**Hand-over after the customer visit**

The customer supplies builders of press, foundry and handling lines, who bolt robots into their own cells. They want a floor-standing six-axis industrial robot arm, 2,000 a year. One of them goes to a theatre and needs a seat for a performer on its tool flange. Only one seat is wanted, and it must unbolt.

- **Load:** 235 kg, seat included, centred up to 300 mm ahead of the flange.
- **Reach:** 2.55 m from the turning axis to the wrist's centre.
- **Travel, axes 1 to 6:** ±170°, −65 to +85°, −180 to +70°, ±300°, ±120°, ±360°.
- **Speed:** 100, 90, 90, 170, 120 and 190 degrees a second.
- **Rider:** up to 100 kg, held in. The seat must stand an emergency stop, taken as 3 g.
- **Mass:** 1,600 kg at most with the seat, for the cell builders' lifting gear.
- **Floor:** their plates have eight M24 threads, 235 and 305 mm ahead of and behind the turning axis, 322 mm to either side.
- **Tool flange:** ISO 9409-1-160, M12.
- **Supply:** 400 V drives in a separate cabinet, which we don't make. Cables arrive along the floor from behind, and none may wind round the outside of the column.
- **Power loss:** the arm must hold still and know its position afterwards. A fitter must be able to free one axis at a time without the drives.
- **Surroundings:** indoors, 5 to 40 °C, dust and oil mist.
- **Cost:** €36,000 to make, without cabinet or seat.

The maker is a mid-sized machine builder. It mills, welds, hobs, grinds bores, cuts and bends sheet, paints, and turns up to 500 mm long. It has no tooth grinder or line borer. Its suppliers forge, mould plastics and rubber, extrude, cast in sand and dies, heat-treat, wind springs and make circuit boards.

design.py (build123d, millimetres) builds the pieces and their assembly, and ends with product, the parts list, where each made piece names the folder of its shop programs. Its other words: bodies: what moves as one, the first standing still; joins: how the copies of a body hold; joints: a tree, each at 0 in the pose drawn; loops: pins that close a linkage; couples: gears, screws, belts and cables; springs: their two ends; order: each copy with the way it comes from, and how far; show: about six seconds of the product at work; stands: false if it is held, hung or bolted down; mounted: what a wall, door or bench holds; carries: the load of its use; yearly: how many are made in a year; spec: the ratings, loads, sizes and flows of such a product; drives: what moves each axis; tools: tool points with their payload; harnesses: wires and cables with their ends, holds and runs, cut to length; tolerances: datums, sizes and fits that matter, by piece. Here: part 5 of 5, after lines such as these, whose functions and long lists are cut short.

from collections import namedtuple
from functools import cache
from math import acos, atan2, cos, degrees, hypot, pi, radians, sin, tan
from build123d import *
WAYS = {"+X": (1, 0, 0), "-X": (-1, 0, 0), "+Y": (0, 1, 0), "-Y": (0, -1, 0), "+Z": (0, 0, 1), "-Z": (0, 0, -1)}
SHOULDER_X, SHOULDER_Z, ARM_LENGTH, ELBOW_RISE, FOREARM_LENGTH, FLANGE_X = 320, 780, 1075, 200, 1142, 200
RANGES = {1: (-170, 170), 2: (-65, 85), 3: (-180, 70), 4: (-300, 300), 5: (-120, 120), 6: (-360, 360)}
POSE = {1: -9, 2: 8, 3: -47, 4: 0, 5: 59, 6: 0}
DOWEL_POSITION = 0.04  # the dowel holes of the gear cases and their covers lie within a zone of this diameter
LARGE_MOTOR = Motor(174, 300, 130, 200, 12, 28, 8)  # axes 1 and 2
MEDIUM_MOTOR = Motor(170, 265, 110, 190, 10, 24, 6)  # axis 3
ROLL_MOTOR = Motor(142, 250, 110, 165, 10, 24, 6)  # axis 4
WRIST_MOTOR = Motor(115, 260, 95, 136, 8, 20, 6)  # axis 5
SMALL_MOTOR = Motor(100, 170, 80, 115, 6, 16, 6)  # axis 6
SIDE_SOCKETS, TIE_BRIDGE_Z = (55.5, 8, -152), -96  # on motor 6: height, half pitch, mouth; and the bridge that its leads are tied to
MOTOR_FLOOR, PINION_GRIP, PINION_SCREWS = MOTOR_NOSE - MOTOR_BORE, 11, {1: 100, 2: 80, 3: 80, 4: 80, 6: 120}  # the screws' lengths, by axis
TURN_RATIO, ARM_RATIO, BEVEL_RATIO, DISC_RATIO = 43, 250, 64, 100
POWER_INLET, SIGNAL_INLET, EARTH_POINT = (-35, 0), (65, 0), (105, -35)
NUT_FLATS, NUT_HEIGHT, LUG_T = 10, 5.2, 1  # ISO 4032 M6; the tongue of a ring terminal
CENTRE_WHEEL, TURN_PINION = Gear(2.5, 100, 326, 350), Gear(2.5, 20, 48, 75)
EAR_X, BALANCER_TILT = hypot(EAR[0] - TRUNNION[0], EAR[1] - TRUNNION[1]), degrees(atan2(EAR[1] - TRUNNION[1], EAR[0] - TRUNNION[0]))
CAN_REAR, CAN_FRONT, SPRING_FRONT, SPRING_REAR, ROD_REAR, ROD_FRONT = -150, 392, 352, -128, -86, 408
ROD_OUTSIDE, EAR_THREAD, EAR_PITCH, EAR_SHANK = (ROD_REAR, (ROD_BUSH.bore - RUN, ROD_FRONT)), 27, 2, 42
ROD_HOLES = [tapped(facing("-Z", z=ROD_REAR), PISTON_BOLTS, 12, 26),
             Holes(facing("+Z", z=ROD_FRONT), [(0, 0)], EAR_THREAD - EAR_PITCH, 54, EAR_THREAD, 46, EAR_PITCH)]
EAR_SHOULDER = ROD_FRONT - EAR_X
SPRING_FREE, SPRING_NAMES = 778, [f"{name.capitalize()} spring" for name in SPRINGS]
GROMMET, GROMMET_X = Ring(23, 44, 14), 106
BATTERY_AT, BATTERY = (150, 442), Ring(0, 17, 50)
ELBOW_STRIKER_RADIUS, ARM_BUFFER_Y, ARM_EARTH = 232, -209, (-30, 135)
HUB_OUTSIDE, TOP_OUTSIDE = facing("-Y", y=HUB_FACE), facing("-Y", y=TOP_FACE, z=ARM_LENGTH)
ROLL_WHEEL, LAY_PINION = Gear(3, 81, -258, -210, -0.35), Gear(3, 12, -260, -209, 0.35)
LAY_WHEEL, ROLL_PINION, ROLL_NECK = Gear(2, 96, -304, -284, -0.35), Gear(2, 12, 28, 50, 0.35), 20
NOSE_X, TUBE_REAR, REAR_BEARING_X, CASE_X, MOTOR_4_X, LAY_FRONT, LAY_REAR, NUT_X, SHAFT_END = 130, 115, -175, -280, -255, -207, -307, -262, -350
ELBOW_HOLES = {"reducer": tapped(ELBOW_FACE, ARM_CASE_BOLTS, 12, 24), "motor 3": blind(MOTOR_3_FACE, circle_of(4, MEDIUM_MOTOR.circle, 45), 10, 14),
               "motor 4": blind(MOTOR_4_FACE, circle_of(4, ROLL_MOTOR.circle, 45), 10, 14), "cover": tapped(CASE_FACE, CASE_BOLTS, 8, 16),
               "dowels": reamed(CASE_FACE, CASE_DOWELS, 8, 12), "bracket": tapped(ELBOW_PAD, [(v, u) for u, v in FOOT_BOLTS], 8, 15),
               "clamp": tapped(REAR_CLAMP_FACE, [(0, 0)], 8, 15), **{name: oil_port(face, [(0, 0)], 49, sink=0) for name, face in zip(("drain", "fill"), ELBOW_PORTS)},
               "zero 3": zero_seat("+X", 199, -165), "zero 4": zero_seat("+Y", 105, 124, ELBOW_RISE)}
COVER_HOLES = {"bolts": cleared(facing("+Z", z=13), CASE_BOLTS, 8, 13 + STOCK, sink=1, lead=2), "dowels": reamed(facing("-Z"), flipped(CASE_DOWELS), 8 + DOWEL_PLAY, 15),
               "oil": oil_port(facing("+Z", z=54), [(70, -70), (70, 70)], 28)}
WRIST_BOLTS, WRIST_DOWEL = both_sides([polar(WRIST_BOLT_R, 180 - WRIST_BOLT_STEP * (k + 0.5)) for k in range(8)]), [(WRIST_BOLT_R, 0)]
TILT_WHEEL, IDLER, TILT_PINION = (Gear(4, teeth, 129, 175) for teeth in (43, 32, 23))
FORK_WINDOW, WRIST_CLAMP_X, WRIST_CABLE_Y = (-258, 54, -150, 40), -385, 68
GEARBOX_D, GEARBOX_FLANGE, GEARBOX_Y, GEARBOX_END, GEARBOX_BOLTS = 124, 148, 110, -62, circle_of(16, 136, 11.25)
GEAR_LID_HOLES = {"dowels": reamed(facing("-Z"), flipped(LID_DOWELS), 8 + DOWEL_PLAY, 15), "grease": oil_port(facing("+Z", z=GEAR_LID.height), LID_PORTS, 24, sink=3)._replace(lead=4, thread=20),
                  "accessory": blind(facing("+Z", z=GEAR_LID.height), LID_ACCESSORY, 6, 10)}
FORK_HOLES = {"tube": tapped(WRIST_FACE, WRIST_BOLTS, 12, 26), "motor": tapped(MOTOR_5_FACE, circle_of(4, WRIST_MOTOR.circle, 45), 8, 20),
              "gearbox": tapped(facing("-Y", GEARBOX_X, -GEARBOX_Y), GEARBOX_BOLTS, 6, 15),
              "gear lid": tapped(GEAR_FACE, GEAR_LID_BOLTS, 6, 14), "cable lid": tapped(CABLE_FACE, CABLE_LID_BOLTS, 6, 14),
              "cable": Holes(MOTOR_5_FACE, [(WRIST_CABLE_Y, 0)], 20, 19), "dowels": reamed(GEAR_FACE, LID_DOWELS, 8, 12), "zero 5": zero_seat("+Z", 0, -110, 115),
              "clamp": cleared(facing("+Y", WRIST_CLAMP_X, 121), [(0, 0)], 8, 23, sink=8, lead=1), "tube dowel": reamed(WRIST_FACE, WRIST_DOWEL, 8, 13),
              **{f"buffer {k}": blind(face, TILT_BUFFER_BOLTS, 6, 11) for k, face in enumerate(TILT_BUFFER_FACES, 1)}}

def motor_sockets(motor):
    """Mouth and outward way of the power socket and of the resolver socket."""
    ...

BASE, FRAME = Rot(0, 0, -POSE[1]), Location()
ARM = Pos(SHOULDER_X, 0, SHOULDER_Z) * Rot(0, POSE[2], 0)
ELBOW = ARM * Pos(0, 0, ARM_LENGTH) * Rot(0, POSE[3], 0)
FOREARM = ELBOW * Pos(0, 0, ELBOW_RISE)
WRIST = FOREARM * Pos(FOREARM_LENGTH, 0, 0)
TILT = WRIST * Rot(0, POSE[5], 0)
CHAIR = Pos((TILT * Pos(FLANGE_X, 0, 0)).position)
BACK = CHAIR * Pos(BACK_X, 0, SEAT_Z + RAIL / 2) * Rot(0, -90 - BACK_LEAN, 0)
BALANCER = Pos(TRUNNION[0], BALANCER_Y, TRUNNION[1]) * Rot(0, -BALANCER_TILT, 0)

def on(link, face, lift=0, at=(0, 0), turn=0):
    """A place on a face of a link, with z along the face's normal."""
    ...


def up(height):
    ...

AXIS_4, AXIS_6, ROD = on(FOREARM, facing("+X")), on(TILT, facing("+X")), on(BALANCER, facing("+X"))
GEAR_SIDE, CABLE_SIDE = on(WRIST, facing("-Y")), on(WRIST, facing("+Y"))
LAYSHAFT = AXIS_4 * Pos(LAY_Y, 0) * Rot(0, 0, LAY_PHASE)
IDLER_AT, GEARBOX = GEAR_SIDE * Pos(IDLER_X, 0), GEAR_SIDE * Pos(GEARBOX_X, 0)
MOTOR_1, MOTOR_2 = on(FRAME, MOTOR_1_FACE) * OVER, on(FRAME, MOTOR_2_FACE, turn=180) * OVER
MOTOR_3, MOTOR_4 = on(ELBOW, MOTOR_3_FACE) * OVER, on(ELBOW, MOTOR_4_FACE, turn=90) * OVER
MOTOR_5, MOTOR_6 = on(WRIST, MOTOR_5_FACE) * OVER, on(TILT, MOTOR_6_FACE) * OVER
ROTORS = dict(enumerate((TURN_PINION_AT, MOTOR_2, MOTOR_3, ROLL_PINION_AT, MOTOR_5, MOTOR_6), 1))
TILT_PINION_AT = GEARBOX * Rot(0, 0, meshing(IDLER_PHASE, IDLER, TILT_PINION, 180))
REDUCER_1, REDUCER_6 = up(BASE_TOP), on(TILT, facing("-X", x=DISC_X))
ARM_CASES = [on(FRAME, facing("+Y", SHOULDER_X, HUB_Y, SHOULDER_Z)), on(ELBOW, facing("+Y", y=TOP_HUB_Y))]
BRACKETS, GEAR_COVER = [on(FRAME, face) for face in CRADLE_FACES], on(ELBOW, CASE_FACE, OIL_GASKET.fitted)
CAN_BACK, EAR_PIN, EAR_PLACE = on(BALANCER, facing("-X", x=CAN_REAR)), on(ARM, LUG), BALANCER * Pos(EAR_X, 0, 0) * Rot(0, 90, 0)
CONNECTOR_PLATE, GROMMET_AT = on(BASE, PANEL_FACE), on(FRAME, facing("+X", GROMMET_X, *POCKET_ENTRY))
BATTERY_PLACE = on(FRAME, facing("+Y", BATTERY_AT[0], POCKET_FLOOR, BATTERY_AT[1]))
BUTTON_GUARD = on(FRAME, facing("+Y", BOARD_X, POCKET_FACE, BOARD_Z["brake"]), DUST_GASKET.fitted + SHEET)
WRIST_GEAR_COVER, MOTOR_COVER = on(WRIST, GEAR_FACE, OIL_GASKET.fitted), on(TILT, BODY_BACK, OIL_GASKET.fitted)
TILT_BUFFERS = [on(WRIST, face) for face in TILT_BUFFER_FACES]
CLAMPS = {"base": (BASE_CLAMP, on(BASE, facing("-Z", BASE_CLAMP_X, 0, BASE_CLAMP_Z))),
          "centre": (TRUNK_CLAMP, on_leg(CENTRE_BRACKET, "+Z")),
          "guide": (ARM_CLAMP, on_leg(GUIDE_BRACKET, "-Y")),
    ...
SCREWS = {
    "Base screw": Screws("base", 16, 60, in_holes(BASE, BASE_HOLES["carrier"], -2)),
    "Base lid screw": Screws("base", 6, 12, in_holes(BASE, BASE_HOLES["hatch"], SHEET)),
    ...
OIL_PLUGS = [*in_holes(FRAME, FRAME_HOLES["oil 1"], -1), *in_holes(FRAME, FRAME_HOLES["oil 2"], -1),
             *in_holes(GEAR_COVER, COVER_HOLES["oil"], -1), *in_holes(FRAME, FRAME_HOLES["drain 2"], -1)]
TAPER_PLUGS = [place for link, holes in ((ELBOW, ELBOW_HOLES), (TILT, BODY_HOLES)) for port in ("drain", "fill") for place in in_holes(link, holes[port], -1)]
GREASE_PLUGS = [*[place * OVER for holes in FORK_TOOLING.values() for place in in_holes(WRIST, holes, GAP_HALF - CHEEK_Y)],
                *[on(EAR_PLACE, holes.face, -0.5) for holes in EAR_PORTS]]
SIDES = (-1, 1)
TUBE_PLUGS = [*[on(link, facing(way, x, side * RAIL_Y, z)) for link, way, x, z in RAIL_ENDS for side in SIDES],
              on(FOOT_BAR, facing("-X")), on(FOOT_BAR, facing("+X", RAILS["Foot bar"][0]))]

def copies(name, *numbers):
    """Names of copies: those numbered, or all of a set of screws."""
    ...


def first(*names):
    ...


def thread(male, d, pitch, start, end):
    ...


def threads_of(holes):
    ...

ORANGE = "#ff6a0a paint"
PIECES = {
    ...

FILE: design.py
    "Cover dowel": {"bought": "ISO2338 8x24"}, "Disc dowel": {"bought": "ISO2338 8x24"}, "Wrist dowel": {"bought": "ISO2338 8x24"}, "Tool dowel": {"bought": "ISO2338 12x20"},
    **{name: {"bought": f"ISO4762 M{set_.size}x{set_.length}", "finish": "blackened steel" if set_.body.startswith(("disc", "rod", "centre wheel", "rotor")) else ORANGE}
       for name, set_ in SCREWS.items()}}
for bright in ("Earth screw", "Arm earth screw", "Accessory screw"):
    PIECES[bright]["finish"] = "zinc steel"
PIECES["Pull rod"]["threads"] = threads_of(ROD_HOLES[1])
PIECES["Ear"]["threads"] = [thread(True, EAR_THREAD, EAR_PITCH, (0, 0, EAR_SHOULDER - 4), (0, 0, EAR_SHOULDER - EAR_SHANK))]

# ================================================================== bodies, joins and joints
MOTORS = {1: ("Large", 1, LARGE_MOTOR, MOTOR_1), 2: ("Large", 2, LARGE_MOTOR, MOTOR_2), 3: ("Medium", 1, MEDIUM_MOTOR, MOTOR_3),
          4: ("Roll", 1, ROLL_MOTOR, MOTOR_4), 5: ("Wrist", 1, WRIST_MOTOR, MOTOR_5), 6: ("Small", 1, SMALL_MOTOR, MOTOR_6)}
PINIONS = dict(zip(MOTORS, first("Turn pinion", "Shoulder input gear", "Elbow input gear", "Roll pinion", "Drive shaft", "Disc input gear")))
PINION_KEYS = dict(zip(MOTORS, [*copies("Motor key", 1, 2, 3, 4), *first("Drive key", "Small key")]))


def motor_part(axis, part):
    return f"{MOTORS[axis][0]} motor {part}-{MOTORS[axis][1]}"


def motor_fixed(axis):
    name, n = MOTORS[axis][:2]
    return [motor_part(axis, part) for part in ("housing", "stator", "brake", "resolver")] + copies(f"{name} motor bearing", 2 * n - 1, 2 * n)


def reducer_fixed(name, n=1):
    return [f"{name} reducer case-{n}", f"{name} reducer seal-{n}", *copies(f"{name} reducer bearing", 2 * n - 1, 2 * n)]


def rings(name, n=1):
    return [f"{name} bearing outer ring-{n}", f"{name} bearing inner ring-{n}"]


PLUGGED = {f"Tube plug-{2 * k + n}": f"{tube}-{1 if tube == 'Foot bar' else n}"
           for k, tube in enumerate(("Seat rail", "Seat rail", "Side stretcher", "Back post", "Foot bar")) for n in (1, 2)}
BELT_COPIES = [*copies("Belt anchor", 1, 2), *copies("Belt strap", 1, 2), "Belt buckle-1"]
CHAIR_COPIES = [*first("Chair plate", "Foot bar", "Seat pan", "Back pan", "Seat cushion", "Back cushion", "Knee pad"), *copies("Cross rail", 1, 2, 3, 4),
                *copies("Foot guard", 1, 2, 3, 4), *[f"{name}-{n}" for name in ("Hoop", "Seat rail", "Side stretcher", "Back post", "Arm grip", "Leg grip", "Gusset") for n in (1, 2)],
                "Belt rail-1", *BELT_COPIES]
BODIES = {
    "base": first("Base"),
    "frame": [*first("Frame", "Centre seal", "Measuring board", "Brake board", "Battery", "Grommet", "Board lid", "Centre bracket", "Guide bracket", "Arm clamp",
                     "Trunk clamp", "Button guard"),
              *reducer_fixed("Turn"), *reducer_fixed("Arm"), *motor_fixed(1), *motor_fixed(2), *copies("Oil plug", 1, 2, 3, 6),
              *copies("Stop post", 1, 2), *copies("Buffer", 1, 2), *copies("Large motor O-ring", 1, 2), *first("Turn reducer O-ring", "Arm reducer O-ring", "Board gasket"),
              *copies("Release button", *range(1, 7)), *copies("Standoff", *range(1, 9)), *copies("Trunnion bracket", 1, 2), *copies("Trunnion bush", 1, 2),
              *copies("Bracket dowel", 1, 2, 3, 4)],
    "centre wheel": first("Centre wheel", "Turn reducer input"),
    "lower arm": [*first("Lower arm", "Ear pin", "Ear spacer", "Ear bearing inner ring"), *copies("Arm reducer carrier", 1, 2), *copies("Arm dowel", 1, 2),
                  *copies("Stop post", 3, 4), *copies("Buffer", 3, 4), *copies("Arm clamp", 2, 3)],
    "balancer": [*first("Balancer housing", "Rod guide", "Rod seal", "Rear plate", "Rear cap", *SPRING_NAMES), *copies("Rod bush", 1, 2)],
    "rod": [*first("Pull rod", "Piston", "Ear", "Ear bearing outer ring", "Ear seal", "Ear cap"), *copies("Grease plug", 5, 6)],
    "elbow": [*first("Elbow housing", "Gear cover", "Nose bearing outer ring", "Nose seal", "Main bearing outer ring", "Elbow bracket", "Rear clamp"),
              "Centre seal-2", "Elbow clamp-1", *reducer_fixed("Arm", 2), *motor_fixed(3), *motor_fixed(4), *copies("Lay bearing outer ring", 1, 2),
              *copies("Cover dowel", 1, 2), *copies("Oil plug", 4, 5), *copies("Taper plug", 1, 2), "Arm reducer O-ring-2",
              *first("Medium motor O-ring", "Roll motor O-ring", "Gear cover gasket", "Lay shim")],
    "layshaft": [*first("Layshaft", "Lay wheel", "Lay key", "Lay washer"), *copies("Lay bearing inner ring", 1, 2)],
    "forearm": [*first("Forearm tube", "Tube shaft", "Roll wheel", "Wheel key", "Lock nut", "Cable funnel", "Nose bearing inner ring", "Main bearing inner ring", "Tube lid",
                       "Tube clamp", "Wrist fork", "Wrist gear cover", "Wrist cable cover", "Wrist clamp", "Bevel gearbox", "Idler axle"),
                *motor_fixed(5), *copies("Main bearing outer ring", 2, 3), *copies("Tilt seal", 1, 2), *copies("Grease plug", 1, 2, 3, 4), "Wheel key-2",
                *copies("Cover dowel", 3, 4), *copies("Wrist plug", 1, 2), *copies("Tilt buffer", 1, 2), "Wrist dowel-1",
                *first("Tube O-ring", "Wrist motor O-ring", "Gearbox O-ring", "Wrist gasket", "Cable cover gasket", "Tube lid gasket", "Roll shim", "Pinion bearing outer ring")],
    "tilt pinion": first("Tilt pinion", "Tilt key", "Bevel output", "Pinion bearing inner ring"),
    "idler": first("Idler", "Idler bearing"),
    "tilting body": [*first("Tilting body", "Tilt wheel", "Journal", "Journal liner"), *copies("Main bearing inner ring", 2, 3), *motor_fixed(6), *reducer_fixed("Disc"),
                     *copies("Tilt dowel", 1, 2, 3, 4), *copies("Taper plug", 3, 4),
                     *first("Tilt shim", "Grease shield", "Small motor O-ring", "Disc reducer O-ring", "Motor cover", "Motor cover gasket")],
    "disc": [*first("Turning disc", "Disc reducer carrier", "Tool dowel", "Disc dowel"), *CHAIR_COPIES, *PLUGGED],
    **{f"rotor {axis}": [motor_part(axis, "rotor"), PINIONS[axis], PINION_KEYS[axis]] for axis in MOTORS}}
BODIES["rotor 5"] += ["Drive key-2", "Bevel input-1"]
for screw_name, screw_set in SCREWS.items():
    BODIES[screw_set.body] += copies(screw_name)

PRESSED = {"Frame-1": ["Centre seal-1", "Grommet-1", *copies("Stop post", 1, 2)], "Lower arm-1": copies("Stop post", 3, 4),
           "Disc reducer carrier-1": ["Disc dowel-1"], "Arm reducer carrier-1": ["Arm dowel-1"], "Arm reducer carrier-2": ["Arm dowel-2"],
           "Trunnion bracket-1": ["Trunnion bush-1"], "Trunnion bracket-2": ["Trunnion bush-2"], "Rod guide-1": ["Rod seal-1", *copies("Rod bush", 1, 2)],
           "Ear-1": first("Ear bearing outer ring", "Ear seal", "Ear cap"), "Gear cover-1": ["Centre seal-2", "Lay bearing outer ring-2"],
           "Elbow housing-1": first("Nose bearing outer ring", "Nose seal", "Main bearing outer ring", "Lay bearing outer ring"),
           "Tube shaft-1": first("Nose bearing inner ring", "Main bearing inner ring", "Roll wheel"), "Layshaft-1": ["Lay wheel-1", *copies("Lay bearing inner ring", 1, 2)],
           "Tilt pinion-1": ["Pinion bearing inner ring-1"], "Wrist gear cover-1": ["Pinion bearing outer ring-1"],
           "Wrist fork-1": ["Idler axle-1", *copies("Main bearing outer ring", 2, 3), *copies("Tilt seal", 1, 2)],
           "Tilt wheel-1": ["Main bearing inner ring-2"], "Journal-1": ["Main bearing inner ring-3", "Journal liner-1"],
           "Idler-1": ["Idler bearing-1"], "Bevel output-1": ["Tilt pinion-1"],
           "Tilting body-1": copies("Tilt dowel", 1, 2, 3, 4)}
# The chair is TIG welded; its pads are glued on, the buffers are bonded to their posts, and dowels in open holes are set in retaining compound.
WELDED = [*[pair for n in (1, 2) for pair in (
    (f"Side stretcher-{n}", "Chair plate-1"), (f"Hoop-{n}", "Chair plate-1"), (f"Hoop-{n}", f"Side stretcher-{n}"), (f"Hoop-{n}", f"Seat rail-{n}"),
    (f"Hoop-{n}", "Foot bar-1"), (f"Back post-{n}", f"Seat rail-{n}"), ("Seat pan-1", f"Seat rail-{n}"), ("Back pan-1", f"Back post-{n}"),
    (f"Back post-{n}", f"Hoop-{n}"), ("Belt rail-1", f"Back post-{n}"), *[(f"Gusset-{n}", other) for other in ("Chair plate-1", f"Side stretcher-{n}", f"Seat rail-{n}")],
    *[(f"Cross rail-{k}", f"Seat rail-{n}") for k in (1, 2)], *[(f"Cross rail-{k}", f"Back post-{n}") for k in (3, 4)])]]
GLUED = [*zip(copies("Buffer", 1, 2, 3, 4), copies("Stop post", 1, 2, 3, 4)), *[(dowel, "Frame-1") for dowel in copies("Bracket dowel", 1, 2, 3, 4)],
         *[(dowel, "Elbow housing-1") for dowel in copies("Cover dowel", 1, 2)], *[(dowel, "Wrist fork-1") for dowel in copies("Cover dowel", 3, 4)],
         ("Tool dowel-1", "Turning disc-1"), ("Wrist dowel-1", "Wrist fork-1"),
         ("Seat cushion-1", "Seat pan-1"), ("Back cushion-1", "Back pan-1"), ("Knee pad-1", "Cross rail-2"),
         *[(f"Foot guard-{k}", f"Hoop-{(k + 1) // 2}") for k in (1, 2, 3, 4)], *[(f"{grip} grip-{n}", f"Hoop-{n}") for grip in ("Arm", "Leg") for n in (1, 2)]]
JOINS = [*[[piece, seat, "press"] for seat, pieces in PRESSED.items() for piece in pieces], *[[*pair, "press"] for pair in PLUGGED.items()],
         *[[*pair, "weld"] for pair in WELDED],
         *[[*pair, "glue"] for pair in GLUED], *[[button, "Brake board-1", "solder"] for button in copies("Release button", *range(1, 7))]]


def point(place, x=0, y=0, z=0):
    return list((place * Pos(x, y, z)).position)


def heading(place, way="+Z"):
    return list((place * Pos(WAYS.get(way, way))).position - place.position)


def hinge(name, parent, moves, place, way="+Z"):
    return {"name": name, "type": "hinge", "on": parent, "moves": moves, "at": point(place), "axis": heading(place, way)}


def main_axis(axis, parent, moves, place, way):
    return {**hinge(f"axis {axis}", parent, moves, place, way), "range": [limit - POSE[axis] for limit in RANGES[axis]]}


# The ranges are the controller's; the stops of axes 1, 2, 3 and 5 stand just beyond them. The ear pin ends the stroke.
JOINTS = [main_axis(1, "base", "frame", REDUCER_1, "+Z"), main_axis(2, "frame", "lower arm", ARM, "+Y"), main_axis(3, "lower arm", "elbow", ELBOW, "+Y"),
          main_axis(4, "elbow", "forearm", FOREARM, "+X"), main_axis(5, "forearm", "tilting body", WRIST, "+Y"), main_axis(6, "tilting body", "disc", TILT * Pos(FLANGE_X, 0, 0), "+X"),
          hinge("trunnions", "frame", "balancer", BALANCER, "+Y"), {**hinge("stroke", "balancer", "rod", ROD), "type": "slide", "range": [-3, 240]},
          hinge("centre wheel", "frame", "centre wheel", up(CENTRE_WHEEL.start)), hinge("layshaft", "elbow", "layshaft", LAYSHAFT * up(LAY_FRONT)),
          hinge("idler", "forearm", "idler", IDLER_AT * up(IDLER.start), "-Z"), hinge("tilt pinion", "forearm", "tilt pinion", GEARBOX * up(GEARBOX_Y), "-Z"),
          *[hinge(f"rotor {axis}", body, f"rotor {axis}", MOTORS[axis][3], "+Z" if axis > 4 else "-Z")
            for axis, body in zip(MOTORS, ("frame", "frame", "elbow", "elbow", "forearm", "tilting body"))]]


def spur(follows, drive, small, large, *between):
    return {"follows": follows, "drive": drive, "ratio": -large.teeth / small.teeth, "between": first(*between)}


def geared(follows, drive, ratio, *between):
    return {"follows": follows, "drive": drive, "ratio": ratio, "between": list(between), "unit": True}


COUPLES = [geared("centre wheel", "axis 1", -TURN_RATIO, "Turn reducer input-1", "Turn reducer carrier-1"),
           spur("rotor 1", "centre wheel", TURN_PINION, CENTRE_WHEEL, "Turn pinion", "Centre wheel"),
           geared("rotor 2", "axis 2", ARM_RATIO, PINIONS[2], "Arm reducer carrier-1"),
           geared("rotor 3", "axis 3", -ARM_RATIO, PINIONS[3], "Arm reducer carrier-2"),
           spur("layshaft", "axis 4", LAY_PINION, ROLL_WHEEL, "Layshaft", "Roll wheel"),
           spur("rotor 4", "layshaft", ROLL_PINION, LAY_WHEEL, "Roll pinion", "Lay wheel"),
           spur("idler", "axis 5", IDLER, TILT_WHEEL, "Idler", "Tilt wheel"),
           spur("tilt pinion", "idler", TILT_PINION, IDLER, "Tilt pinion", "Idler"),
           geared("rotor 5", "tilt pinion", BEVEL_RATIO, "Bevel input-1", "Bevel output-1"),
           geared("rotor 6", "axis 6", DISC_RATIO, PINIONS[6], "Disc reducer carrier-1")]
RATINGS = {1: (4400, 9000, 100), 2: (5500, 13000, 90), 3: (5200, 9000, 90), 4: (1320, 2600, 170), 5: (1320, 2600, 120), 6: (650, 1400, 190)}  # N m, N m, degrees a second


# ================================================================== order of assembly
def put(names, place=None, way="+Z", travel=60, **more):
    """A step: the copies come in from that way of a place."""
    step = {"put": [names] if isinstance(names, str) else names, **more}
    return {**step, "from": heading(place, way), "travel": travel} if place is not None else step


def moves(place, *shifts):
    return [heading(place, shift) for shift in shifts]


def tighten(*names):
    return [put(copies(name), SCREWS[name].places[0], travel=SCREWS[name].length + 2) for name in names]


def group(name, *order):
    return {"group": name, "steps": list(order)}


def fit_motor(axis, travel, *more):
    place = MOTORS[axis][3]
    screw = tighten(f"Pinion {axis} screw") if axis in PINION_SCREWS else []
    return [group(f"motor {axis}", put([*motor_fixed(axis), motor_part(axis, "rotor")]), put(motor_part(axis, "O-ring"), place),
                  group(f"pinion {axis}", put(PINIONS[axis]), put([PINION_KEYS[axis], *more], ROTORS[axis], "+X")), put(f"@pinion {axis}", place), *screw),
            put(f"@motor {axis}", place, "-Z", travel), *tighten(f"Motor {axis} screw")]


def fit_reducer(name, n, place, travel):
    unit = f"{name.lower()} reducer {n}"
    return [group(unit, put([*reducer_fixed(name, n), f"{name} reducer carrier-{n}"]), put(f"{name} reducer O-ring-{n}", place)), put(f"@{unit}", place, "-Z", travel)]


def fit_bracket(name, clamp, place, way, travel=60):
    return [group(f"{name} holder", put(f"{name} bracket-1"), put(clamp, CLAMPS[name.lower()][1]), *tighten(f"{name} clamp screw")),
            put(f"@{name} holder", place, way, travel), *tighten(f"{name} bracket screw")]


def plug_oil(*numbers):
    return [put(f"Oil plug-{n}", OIL_PLUGS[n - 1], travel=16) for n in numbers]


def plug_taper(*numbers):
    return [put(f"Taper plug-{n}", TAPER_PLUGS[n - 1], travel=16) for n in numbers]


def plug_grease(*numbers):
    return [put(f"Grease plug-{n}", GREASE_PLUGS[n - 1], travel=24) for n in numbers]


BALANCER_ORDER = group(
    "balancer", put("Balancer housing-1"),
    group("guide", put("Rod guide-1"), put("Rod bush-1", ROD, "-Z"), put("Rod bush-2", ROD), put("Rod seal-1", ROD)),
    put("@guide", ROD, travel=200), *tighten("Rod guide screw"), put(first(*SPRING_NAMES), ROD, "-Z", 500),
    group("piston", put("Pull rod-1"), put("Piston-1", ROD, "-Z"), *tighten("Piston screw")), put("@piston", ROD, "-Z", 560),
    group("ear", put("Ear-1"), put("Ear seal-1", EAR_PIN, "-Z"), put(rings("Ear"), EAR_PIN), *plug_grease(5, 6)), put("@ear", ROD),
    put("Rear plate-1", CAN_BACK), *tighten("Rear plate screw"), put("Rear cap-1", CAN_BACK), *tighten("Rear cap screw"),
    *[step for n, place in enumerate(BRACKETS, 1) for step in (
        group(f"bracket {n}", put(f"Trunnion bracket-{n}"), put(f"Trunnion bush-{n}", place, "-Z")), put(f"@bracket {n}", place))])
# Cups are pressed into their housings and cones onto their shafts before they meet. The nose seal rides in on the forearm: a split ring,
# laid in the 4 mm gap behind it, presses it flush as the forearm is drawn home, and is then taken out sideways.
UPPER_ARM_ORDER = group(
    "upper arm", put("Elbow housing-1"), put("Nose bearing outer ring-1", AXIS_4), put(first("Main bearing outer ring", "Lay bearing outer ring"), AXIS_4, "-Z", 120),
    group("forearm", put("Forearm tube-1"), put(first("Nose seal", "Tube O-ring"), AXIS_4, "-Z"), put("Tube shaft-1", AXIS_4, "-Z"), *tighten("Tube shaft screw"),
          put("Nose bearing inner ring-1", AXIS_4, "-Z", 480)),
    put("@forearm", AXIS_4, travel=500), put("Main bearing inner ring-1", AXIS_4, "-Z", 190), put("Roll shim-1", AXIS_4, "-Z", 160),
    group("layshaft", put("Layshaft-1"), put("Lay bearing inner ring-1", AXIS_4)), put("@layshaft", AXIS_4, "-Z", 160),
    *[put(f"Wheel key-{n}", path=moves(AXIS_4, (lift, 0, 0), (0, 0, -150))) for n, lift in ((1, 12), (2, -12))],
    put("Roll wheel-1", AXIS_4, "-Z", 160), put("Lock nut-1", AXIS_4, "-Z", 100),
    put("Lay key-1", path=moves(LAYSHAFT, (6, 0, 0), (0, 0, -80))), put("Lay wheel-1", LAYSHAFT, "-Z", 80),
    put("Lay washer-1", LAYSHAFT, "-Z"), put("Lay bearing inner ring-2", LAYSHAFT, "-Z"),
    put(copies("Cover dowel", 1, 2), GEAR_COVER), put("Gear cover gasket-1", GEAR_COVER, travel=90),
    group("gear cover", put("Gear cover-1"), put(["Centre seal-2", "Lay shim-1"], GEAR_COVER, "-Z"), put("Lay bearing outer ring-2", GEAR_COVER, "-Z")),
    put("@gear cover", GEAR_COVER, travel=90), *tighten("Gear cover screw"),
    put("Cable funnel-1", GEAR_COVER), *tighten("Funnel screw"), *fit_motor(4, 80),
    *fit_reducer("Arm", 2, ARM_CASES[1], 60), *tighten("Reducer 3 screw"), put("Arm dowel-2", ELBOW, "-Y"), *fit_motor(3, 340),
    *plug_taper(1, 2), *plug_oil(4, 5), *fit_bracket("Elbow", "Elbow clamp-1", ELBOW, "-Y", 120), put("Rear clamp-1", ELBOW))

WRIST_ORDER = group(
    "wrist", put("Wrist fork-1"), put("Wrist clamp-1", path=moves(WRIST, (0, -10, 0), (FORK_WINDOW[0] - WRIST_CLAMP_X, 0, 0), (0, 100, 0))), *tighten("Wrist clamp screw"),
    *plug_grease(1, 2, 3, 4), put("Wrist dowel-1", WRIST, "-X"),
    *[step for n, place in enumerate(TILT_BUFFERS, 1) for step in (put(f"Tilt buffer-{n}", place, travel=300), *tighten(f"Tilt buffer {n} screw"))],
    *[step for n, side in enumerate((GEAR_SIDE, CABLE_SIDE), 1) for step in (put(f"Tilt seal-{n}", side), put(f"Main bearing outer ring-{n + 1}", side))],
    group("tilting body", put("Tilting body-1"), *fit_reducer("Disc", 1, REDUCER_6, 60), *tighten("Reducer 6 screw"), *fit_motor(6, 200),
          *plug_taper(3, 4), put("Disc dowel-1", AXIS_6), put("Turning disc-1", AXIS_6), *tighten("Disc screw"), put("Tool dowel-1", AXIS_6)),
    put("@tilting body", WRIST, "+X", 300), put(copies("Tilt dowel", 1, 2), GEAR_SIDE), put(copies("Tilt dowel", 3, 4), CABLE_SIDE),
    group("tilt wheel", put("Tilt wheel-1"), put("Main bearing inner ring-2", GEAR_SIDE, "-Z")), put("@tilt wheel", GEAR_SIDE), *tighten("Tilt wheel screw"),
    group("journal", put("Journal-1"), *[put(copy, CABLE_SIDE, "-Z") for copy in ("Tilt shim-1", "Grease shield-1", "Main bearing inner ring-3")]),
    put("@journal", CABLE_SIDE), *tighten("Journal screw"), put("Journal liner-1", CABLE_SIDE, travel=80),
    group("gearbox", put(first("Bevel gearbox", "Bevel input", "Bevel output")), put("Gearbox O-ring-1", GEARBOX, "-Z", 180),
          group("tilt pinion", put("Tilt pinion-1"), put("Tilt key-1", TILT_PINION_AT, "+X"), put("Pinion bearing inner ring-1", GEARBOX)), put("@tilt pinion", GEARBOX, travel=80)),
    put("@gearbox", GEARBOX, travel=230), *tighten("Gearbox screw"),
    group("idler", put("Idler-1"), put("Idler bearing-1", GEAR_SIDE)), put("@idler", GEAR_SIDE), put("Idler axle-1", GEAR_SIDE, travel=70),
    *fit_motor(5, 320, "Drive key-2"), put(copies("Cover dowel", 3, 4), GEAR_SIDE), put("Wrist gasket-1", GEAR_SIDE),
    group("wrist gear cover", put("Wrist gear cover-1"), put("Pinion bearing outer ring-1", GEAR_SIDE, "-Z")),
    put("@wrist gear cover", GEAR_SIDE), *tighten("Wrist gear cover screw", "Cover blanking screw"), put(copies("Wrist plug", 1, 2), GEAR_SIDE),
    put("Motor cover gasket-1", MOTOR_COVER, travel=90), put("Motor cover-1", MOTOR_COVER, travel=90), *tighten("Motor cover screw"))
CHAIR_ORDER = group(
    "chair",
    group("seat", put("Seat rail-1"), put(copies("Cross rail", 1, 2), CHAIR, "+Y"), put("Seat rail-2", CHAIR, "+Y"), put(copies("Back post", 1, 2), CHAIR),
          put([*copies("Cross rail", 3, 4), "Belt rail-1"], BACK), put("Seat pan-1", CHAIR), put("Back pan-1", BACK, "-Z")),
    *[group(f"armrest {n}", put(f"Hoop-{n}"), put(f"Arm grip-{n}", along=f"Hoop-{n}"), put(f"Leg grip-{n}", CHAIR, "-Z", 540)) for n in (1, 2)],
    put("@seat"), put("@armrest 1", CHAIR, "-Y"), put("@armrest 2", CHAIR, "+Y"), put("Chair plate-1", AXIS_6, "-Z"),
    put(copies("Side stretcher", 1, 2), CHAIR, "+X", 520), put("Foot bar-1", CHAIR, "-X"), put("Gusset-1", CHAIR, "+Y"), put("Gusset-2", CHAIR, "-Y"),
    put("Seat cushion-1", CHAIR), put("Back cushion-1", BACK, "-Z"), put("Knee pad-1", CHAIR, "+X"), put(copies("Foot guard", 1, 2, 3, 4), CHAIR, "-Z", 140),
    *[put(plug, place, travel=14) for plug, place in zip(PLUGGED, TUBE_PLUGS)],
    put(BELT_COPIES, BACK, "-Z"), *tighten("Belt screw"))
ORDER = [
    put("Base-1"), put("Cable sleeve-1", BASE), put("Base clamp-1", BASE, "-Z", 120), *tighten("Base clamp screw"), put("Stop pin-1", BASE, travel=70), put("Set screw-1", BASE, "+X"),
    put("Drain plug-1", BASE, "+Y"),
    group("frame", put("Frame-1"),
          group("reducer 1", put([*reducer_fixed("Turn"), *first("Turn reducer carrier", "Turn reducer input")]),
                put(first("Centre wheel", "Turn reducer O-ring"), FRAME), put(first("Sleeve O-ring", "Drain O-ring"), FRAME, "-Z"), *tighten("Centre wheel screw")),
          put("@reducer 1", FRAME, "-Z"), *tighten("Deck screw")),
    put("@frame", FRAME, travel=260), *tighten("Base screw"), put("Centre seal-1", FRAME), *plug_oil(1, 2, 3, 6),
    *fit_reducer("Arm", 1, ARM_CASES[0], 150), *tighten("Reducer 2 screw"), put("Arm dowel-1", FRAME, "-Y"), *fit_motor(2, 110),
    put(copies("Stop post", 1, 2), FRAME, "-Y"), put(copies("Buffer", 1, 2), FRAME, "-Y"),
    group("lower arm", put("Lower arm-1"), put("Arm clamp-2", path=moves(ARM, (0, 50, -130), (0, 0, -330), (0, -100, 0))),
          put("Arm clamp-3", path=moves(ARM, (60, 5, 0), (0, 113, -415), (0, 0, -330), (0, -100, 0))), *tighten("Arm clamp screw"),
          put(copies("Stop post", 3, 4), ARM, "+Y"), *tighten("Accessory screw"), put(copies("Buffer", 3, 4), ARM, "+Y")),
    put("@lower arm", ARM, "-Y", 120), *tighten("Shoulder screw"), *fit_bracket("Centre", "Trunk clamp-1", FRAME, "+Z"),
    group("balancer and spacer", BALANCER_ORDER, put("@balancer"), put("Ear spacer-1", EAR_PIN, "-Z")),
    put("@balancer and spacer", FRAME, (-0.8, 0, 0.6), 500),
    put(copies("Bracket dowel", 1, 2), BRACKETS[0], travel=75), put(copies("Bracket dowel", 3, 4), BRACKETS[1], travel=75),
    *tighten("Outer bracket screw", "Inner bracket screw"), put("Ear pin-1", EAR_PIN, travel=110), *tighten("Ear pin screw"), put("Ear cap-1", EAR_PIN),
    *fit_motor(1, 100), *fit_bracket("Guide", "Arm clamp-1", FRAME, "-Y"),
    UPPER_ARM_ORDER, put("@upper arm", ARM, "+Y"), *tighten("Elbow screw"),
    WRIST_ORDER, put("@wrist", AXIS_4, travel=200),
    *[put([screw for screw, (y, _) in zip(copies("Wrist screw"), WRIST_BOLTS) if side * y > 0], path=moves(FOREARM, (-42, 0, 0), (0, side * 200, 0))) for side in SIDES],
    put(copies("Standoff", *range(1, 9)), FRAME, "+Y", 80), put("Measuring board-1", FRAME, "+Y"),
    group("brake unit", put("Brake board-1"), put(copies("Release button", *range(1, 7)), FRAME, "+Y")), put("@brake unit", FRAME, "+Y"), *tighten("Board screw"),
    put("Battery-1", FRAME, "+Y", 80), *tighten("Battery screw"), put("Grommet-1", path=moves(FRAME, (30, 0, 0), (0, 80, 0))),
    group("connector plate", put("Connector plate-1"), put(first("Power inlet", "Signal inlet"), CONNECTOR_PLATE), *tighten("Inlet screw", "Signal inlet screw", "Earth screw"),
          put("Earth nut-1", CONNECTOR_PLATE, "-Z")),
    put("@connector plate", CONNECTOR_PLATE), *tighten("Connector plate screw"), put("Earth nut-2", path=moves(BASE, (90, 0, 0), (0, -40, 0), (0, 0, 120))), *tighten("Arm earth screw"),
    put("Tube lid gasket-1", FOREARM, "+Y"),
    group("tube lid", put("Tube lid-1"), put("Tube clamp-1", FOREARM, "-Y"), *tighten("Tube clamp screw")), put("@tube lid", FOREARM, "+Y", 100), *tighten("Tube lid screw"),
    put("Cable cover gasket-1", CABLE_SIDE), put("Wrist cable cover-1", CABLE_SIDE), *tighten("Wrist cable cover screw"),
    put("Board gasket-1", FRAME, "+Y"), put("Board lid-1", FRAME, "+Y"), *tighten("Board lid screw"), put("Button guard-1", BUTTON_GUARD), *tighten("Button guard screw"),
    put("Base lid-1", BASE), *tighten("Base lid screw"),
    CHAIR_ORDER, put("@chair", AXIS_6), *tighten("Tool screw")]

# The controller stands in a cabinet of its own; its two floor cables end at the base's inlets. Its stop buttons drop the
# contactors ahead of the drives and the brake supply, so that every spring brake closes.
#   400 V, three phases for each motor: the cabinet's drives, by the power inlet. The amps below are those of a cycle at rated torque,
#   out and back. Peak torque takes up to 38 A on axes 1 to 4, which have 40 A contacts, and 12 A on axes 5 and 6, which have 16 A contacts.
#   24 V, 4 A, brakes: the cabinet's RELEASE line, or pins 11 and 12 with the six buttons; by the brake board, with a 1.5 A fuse for each brake.
#   24 V, 0.3 A, measuring: by the signal inlet, with the RS-485 link. The measuring board makes 5 V, excites and reads the six
#   resolvers, and goes on doing so in bursts from its battery. Each screen has a pin of its own.
#   Earth: each motor's green-yellow core, the screw on the connector plate, and the screw on the lower arm.
# Motor and signal cables are thin-walled torsion cables, jacketed and screened from plug to plug. Each motor's screen is earthed at both ends:
# on the inlet's three screen contacts, which lead back to the drives; in the M23 plugs' shells, which are one with their earth contact; and by
# a pin of its own in the wrist. Along axes 1, 4 and 5 the cables lie loose and greased in a braided sleeve, so that each twists over its whole
# free length: 230, 265 and 210 degrees a metre each way.
MOTOR_CABLES = {1: (3.3, 13.2), 2: (3.3, 14.2), 3: (3.3, 13.4), 4: (2.5, 7.5), 5: (0.75, 6), 6: (0.5, 4)}  # mm2 (3.3 is AWG 12), amps
MOTOR_CABLE_D = {3.3: 8.5, 2.5: 8, 0.75: 6, 0.5: 5.2}
BRAKE_AMPS, BRAKE_MM2, SIGNAL_MM2, RESOLVER_D, LINK_D = {1: 0.8, 2: 0.8, 3: 0.7, 4: 0.7, 5: 0.5, 6: 0.4}, 0.34, 0.14, 4, 3.6
RESOLVER_CORES = [("EXC", "white"), ("EXCN", "brown"), ("SIN{}", "green"), ("SIN{}N", "yellow"), ("COS{}", "grey"), ("COS{}N", "pink"), ("SCREEN", "black")]
LINK_CORES = {"VIN": "red", "GND": "blue", "A": "white", "B": "brown", "SCREEN": "black"}
RELEASE_CORES = {"+24V": (11, "red"), "0V": (12, "blue"), "RELEASE": (10, "white")}  # pin of the power inlet, colour
MOTOR_PINS, SCREEN_PINS, EARTH_PINS = [*range(17, 33), *range(1, 9)], (13, 14, 9), (15, 16)
PARTING_AT, PARTING_PITCH, BY_CODING = (446, 68), 22, "by the keyway position of each insert"
CLAMP_COPIES = [*first("Base clamp", "Trunk clamp"), *copies("Arm clamp", 1, 2, 3), *first("Elbow clamp", "Rear clamp", "Tube clamp", "Wrist clamp")]


def socket(copy, plug, place, at, out, **more):
    return {"on": copy, "by": plug, "at": point(place, *at), "out": heading(place, out), **more}


def plugs(axis):
    """Motor and resolver plugs are of different families, and no two in the forearm are alike."""
    kinds = {5: ("Mini-Fit 2x5", "Micro-Fit 2x4"), 6: ("Mini-Fit 2x4", "Nano-Fit 2x4")}.get(axis, ("M23 6", "M17 7"))
    return zip((f"motor {axis}", f"resolver {axis}"), kinds)


def motor_ends(axis):
    motor, place = MOTORS[axis][2:]
    return {name: socket(motor_part(axis, "housing"), plug, place, at, out, keyed=BY_CODING, row=heading(place, {5: "+X", 6: "+Y"}.get(axis, "+Z")))
            for (name, plug), (at, out) in zip(plugs(axis), motor_sockets(motor))}


def parting(copy, out, other):
    """The plug pairs under the tube's lid, where the wrist comes off."""
    return {f"to {name}": socket(copy, plug, FOREARM, (*PARTING_AT, side * PARTING_PITCH / 2), out, mates=f"{other}.to {name}", row=heading(FOREARM))
            for (name, plug), side in zip(plugs(6), SIDES)}


def cable(kind, start, end, cores, **more):
    return {"kind": kind, "from": start, "to": end, "cores": [[net, str(a), str(b), colour, amps] for net, a, b, colour, amps in cores], **more}


def pinned(cores, start, end):
    """Cores (net, colour, amps) with their pins at both ends."""
    return [(net, a, b, colour, amps) for (net, colour, amps), a, b in zip(cores, start, end)]


BRAKE_PINS, RESOLVER_PINS = (4, 5), range(1, 8)


def phase_pins(axis):
    """U, V, W, earth and screen. The third place of the M23 power insert 5+PE is its leading earth contact; the wrist's plugs follow it."""
    return 1, 2, 6, 3, 3 if axis < 5 else 7


def motor_cable(axis, start, end, pins):
    mm2, amps = MOTOR_CABLES[axis]
    cores = [(f"U{axis}", "brown", amps), (f"V{axis}", "black", amps), (f"W{axis}", "grey", amps), ("PE", "green-yellow", 0), ("PE", "screen 0.5 mm2", 0)]
    return cable(f"4x{mm2} screened PTFE robot cable 600 V", start, end, pinned(cores, pins, phase_pins(axis)), d=MOTOR_CABLE_D[mm2])


def brake_cable(axis, start, end, pins, kind="robot cable"):
    return cable(f"2x{BRAKE_MM2} {kind}", start, end, pinned([(f"BRAKE{axis}", "red", BRAKE_AMPS[axis]), ("0V", "blue", BRAKE_AMPS[axis])], pins, BRAKE_PINS))


def resolver_cable(axis, start, end, pins):
    """Three twisted pairs and the screen's drain wire."""
    cores = [(net.format(axis), colour, 0.05) for net, colour in RESOLVER_CORES]
    return cable(f"7x{SIGNAL_MM2} screened PTFE robot cable", start, end, pinned(cores, pins, RESOLVER_PINS), d=RESOLVER_D)


def release_cable():
    return cable("3x0.75 PTFE robot cable", "power", "release", [(net, pin, k, colour, 3.9) for k, (net, (pin, colour)) in enumerate(RELEASE_CORES.items(), 1)])


def axis_cables(axis):
    to, first_pin = "to " * (axis == 6), (axis - 1) % 3 * len(RESOLVER_CORES) + 1
    return [motor_cable(axis, "power", f"{to}motor {axis}", [*MOTOR_PINS[4 * axis - 4:4 * axis], SCREEN_PINS[(axis - 1) // 2]]),
            brake_cable(axis, "brakes", f"{to}motor {axis}", (axis + 6, axis)),
            resolver_cable(axis, "resolvers 1-3" if axis <= 3 else "resolvers 4-6", f"{to}resolver {axis}", range(first_pin, 25))]


def through(place, *points):
    return [point(place, *p) for p in points]


def run(*via, cover=None):
    return {"via": list(via), "cover": cover} if cover else list(via)


HOLDS = {name: {"by": copy, "at": point(place, z=clamp.reach), "along": heading(place, "+X")} for copy, (name, (clamp, place)) in zip(CLAMP_COPIES, CLAMPS.items())}
HOLDS["pocket"] = {"by": "Grommet-1", "at": point(GROMMET_AT, z=GROMMET.width / 2), "along": heading(GROMMET_AT)}
HOLDS["fork"] = {"at": [3, 5, 500], "along": [0.15, 0.3, 1]}
HOLDS["tube"]["after"] = "@tube lid"
HARNESSES = [{
    "name": "Manipulator", "after": "Connector plate screw-1",
    "ends": {"power": socket("Power inlet-1", "heavy-duty 32", CONNECTOR_PLATE, (*POWER_INLET, -5), "-Z", amps=40, row=heading(CONNECTOR_PLATE, "+X")),
             "signal": socket("Signal inlet-1", "solder", CONNECTOR_PLATE, (*SIGNAL_INLET, -5), "-Z"),
             "earth": socket("Earth screw-1", "ring M6", CONNECTOR_PLATE, (*EARTH_POINT, -NUT_HEIGHT), "-X", row=heading(CONNECTOR_PLATE, "-Z")),
             "arm earth": socket("Lower arm-1", "ring M6", on(ARM, HUB_OUTSIDE), ARM_EARTH, "+X", row=heading(ARM, "-Y")),
             **{name: {"board": "Measuring board-1", "ref": f"J{k}"} for k, name in enumerate(("link", "resolvers 1-3", "resolvers 4-6"), 1)},
             "release": {"board": "Brake board-1", "ref": "J1"}, "brakes": {"board": "Brake board-1", "ref": "J2"},
             **{name: end for axis in range(1, 6) for name, end in motor_ends(axis).items()}, **parting("Wrist motor housing-1", "-X", "Wrist")},
    "holds": {name: hold for name, hold in HOLDS.items() if name != "wrist"},
    "runs": [run("power", 285, "base", cover="ties"), run("signal", 350, "base"), run("earth", 430, "base"),
             run("base", 738, *through(BASE, (-260, 0, 70), (-110, 0, 40), (-20, 0, 110), (0, 0, 200), (0, 0, 400)), "centre", cover="braid"),
             run("centre", 43, "fork"),
             run("fork", 510, [20, 45, 600], [75, 125, 685], [160, 175, 705], [165, 240, 685], "motor 1"),
             run("fork", 440, [25, 50, 590], [70, 150, 630], [115, 235, 665], "resolver 1"),
             run("fork", 595, [25, 45, 620], [45, 130, 760], [55, 270, 795], "motor 2"),
             run("fork", 570, [30, 40, 615], [60, 130, 740], [75, 270, 765], "resolver 2"),
             run("fork", 210, [15, 50, 545], [50, 120, 535], "pocket", cover="ties"),
             *[run("pocket", length, plug) for plug, length in {"link": 105, "resolvers 1-3": 115, "resolvers 4-6": 130, "release": 110, "brakes": 120}.items()],
             run("fork", 612, [65, 25, 552], [170, 15, 500], [232, -70, 468], [262, -190, 450], [325, -248, 480], "guide", cover="orange spiral"),
             run("guide", 845, *through(ARM, (15, -235, -60), (20, -205, 200)), "lower", cover="white ties"),
             run("lower", 345, "upper", cover="ties"), run("lower", 485, *through(ARM, (45, -180, 300), (35, -160, 165)), "arm earth"),
             run("upper", 865, *through(ARM, (-60, -342, 950), (-101, -348, 1062), (-120, -345, 1239), (-130, -250, 1375)), "elbow"),
             run("elbow", 610, *through(ELBOW, (110, 60, 365), (160, 135, 280), (205, 135, 168), (230, 115, 70)), "motor 3"),
             run("elbow", 670, *through(ELBOW, (115, 60, 370), (170, 140, 280), (225, 140, 150), (235, 120, 40)), "resolver 3"),
             *[run("elbow", 415, *through(ELBOW, (60, 80, 400), (0, 215, 420)), plug) for plug, _ in plugs(4)],
             run("elbow", 465, *through(ELBOW, (40, 70, 375), (-100, 130, 372)), "rear", cover="ties"),
             run("rear", 1138, *through(FOREARM, (-390, 120, 155), (-470, 60, 80), (-430, 5, 8), (-340, 0, 0), (100, 0, 0)), "tube", cover="braid"),
             run("tube", 135, "motor 5"), run("tube", 140, "resolver 5"), *[run("tube", 180, f"to {plug}") for plug, _ in plugs(6)]],
    "wires": [["PE", f"power.{pin}", f"{end}.1", "2.5 mm2 flex green-yellow"] for pin, end in zip(EARTH_PINS, ("earth", "arm earth"))],
    "cables": [*[one for axis in MOTORS for one in axis_cables(axis)],
               cable(f"5x{SIGNAL_MM2} screened PTFE robot cable", "signal", "link", [(net, k, k, colour, 0.3) for k, (net, colour) in enumerate(LINK_CORES.items(), 1)], d=LINK_D),
               release_cable()]}, {
    "name": "Wrist", "after": "Motor 5 screw-1",
    "ends": {**parting("Wrist motor housing-1", "+X", "Manipulator"), **motor_ends(6)},
    "holds": {"wrist": HOLDS["wrist"], "motor": {"tie": "Small motor housing-1", "at": point(MOTOR_6, 57, 0, TIE_BRIDGE_Z), "along": heading(MOTOR_6, "-Z")}},
    "runs": [*[run(f"to {plug}", 305, *through(WRIST, (-620, 64, 0), (-470, WRIST_CABLE_Y, 0)), "wrist") for plug, _ in plugs(6)],
             run("wrist", 570, *through(WRIST, (-290, 82, 0), (-200, 125, 0), (-60, 150, 0), (-4, 120, 0), (0, 75, 0)), "motor", cover="braid"),
             run("motor", 46, "motor 6"), run("motor", 50, "resolver 6")],
    "cables": [motor_cable(6, "to motor 6", "motor 6", phase_pins(6)), brake_cable(6, "to motor 6", "motor 6", BRAKE_PINS, "PTFE robot cable"),
               resolver_cable(6, "to resolver 6", "resolver 6", RESOLVER_PINS)]}, {
    "name": "Battery lead", "after": "Battery screw-1",
    "ends": {"cell": socket("Battery-1", "lead", BATTERY_PLACE, (BATTERY.width / 2, 0, BATTERY.d / 2 + 1), "+X"), "board": {"board": "Measuring board-1", "ref": "J4"}},
    "runs": [run("cell", 110, "board", cover="twisted")],
    "wires": [["VBAT", "cell.1", "board.1", "AWG26 red", 0.01], ["GND", "cell.2", "board.2", "AWG26 black", 0.01]]}]

DOWELLED = {"Elbow housing": ELBOW_HOLES["dowels"], "Gear cover": COVER_HOLES["dowels"], "Wrist fork": FORK_HOLES["dowels"], "Wrist gear cover": GEAR_LID_HOLES["dowels"]}
TOLERANCES = {name: {"features": [{"at": point(holes.face.location, *at, -holes.depth / 2), "position": DOWEL_POSITION} for at in holes.points]}
              for name, holes in DOWELLED.items()}

product = {
    "name": "Six-axis industrial robot, 235 kg, 2.55 m, with a performer's chair",
    "yearly": 2000,  # robots; the chair is a single piece of stage equipment
    "pieces": PIECES,
    "bodies": BODIES,
    "joins": JOINS,
    "joints": JOINTS,
    "couples": COUPLES,
    "loops": [{"between": ["rod", "lower arm"], "at": point(BALANCER, EAR_X), "axis": [0, 1, 0]}],
    "springs": [{"copy": copy, "from": ["balancer", point(BALANCER, SPRING_FRONT)], "to": ["rod", point(BALANCER, SPRING_REAR)]} for copy in first(*SPRING_NAMES)],
    "drives": [{"joint": f"axis {axis}", "by": [motor_part(axis, "stator"), motor_part(axis, "rotor")], "rated": rated, "peak": peak, "speed": speed, "brake": True}
               for axis, (rated, peak, speed) in RATINGS.items()],
    "tools": [{"on": "Turning disc-1", "at": point(CHAIR), "payload_kg": 235}],
    "carries": [{"on": ["Seat cushion-1"], "newtons": 1000}],
    "harnesses": HARNESSES,
    "tolerances": TOLERANCES,
    "order": ORDER,
    "show": [{"move": {"axis 2": 32, "axis 3": 62, "axis 5": -94}, "seconds": 2},
             {"move": {"axis 1": -85, "axis 2": 15, "axis 3": 15, "axis 4": 25, "axis 5": -32, "axis 6": -22}, "seconds": 1.5},
             {"move": {"axis 1": 85, "axis 2": -20, "axis 3": 10, "axis 4": -25, "axis 5": 10, "axis 6": 12}, "seconds": 2.5},
             {"move": {f"axis {axis}": 0 for axis in POSE}, "seconds": 1.5}],
    "stands": False,
    "mounted": ["Base-1"],  # by the floor's eight M24 anchors
    "spec": {"grams": 1330000, "volts": 400},  # 1310 kg of robot, and an estimated 20 kg of chair
}
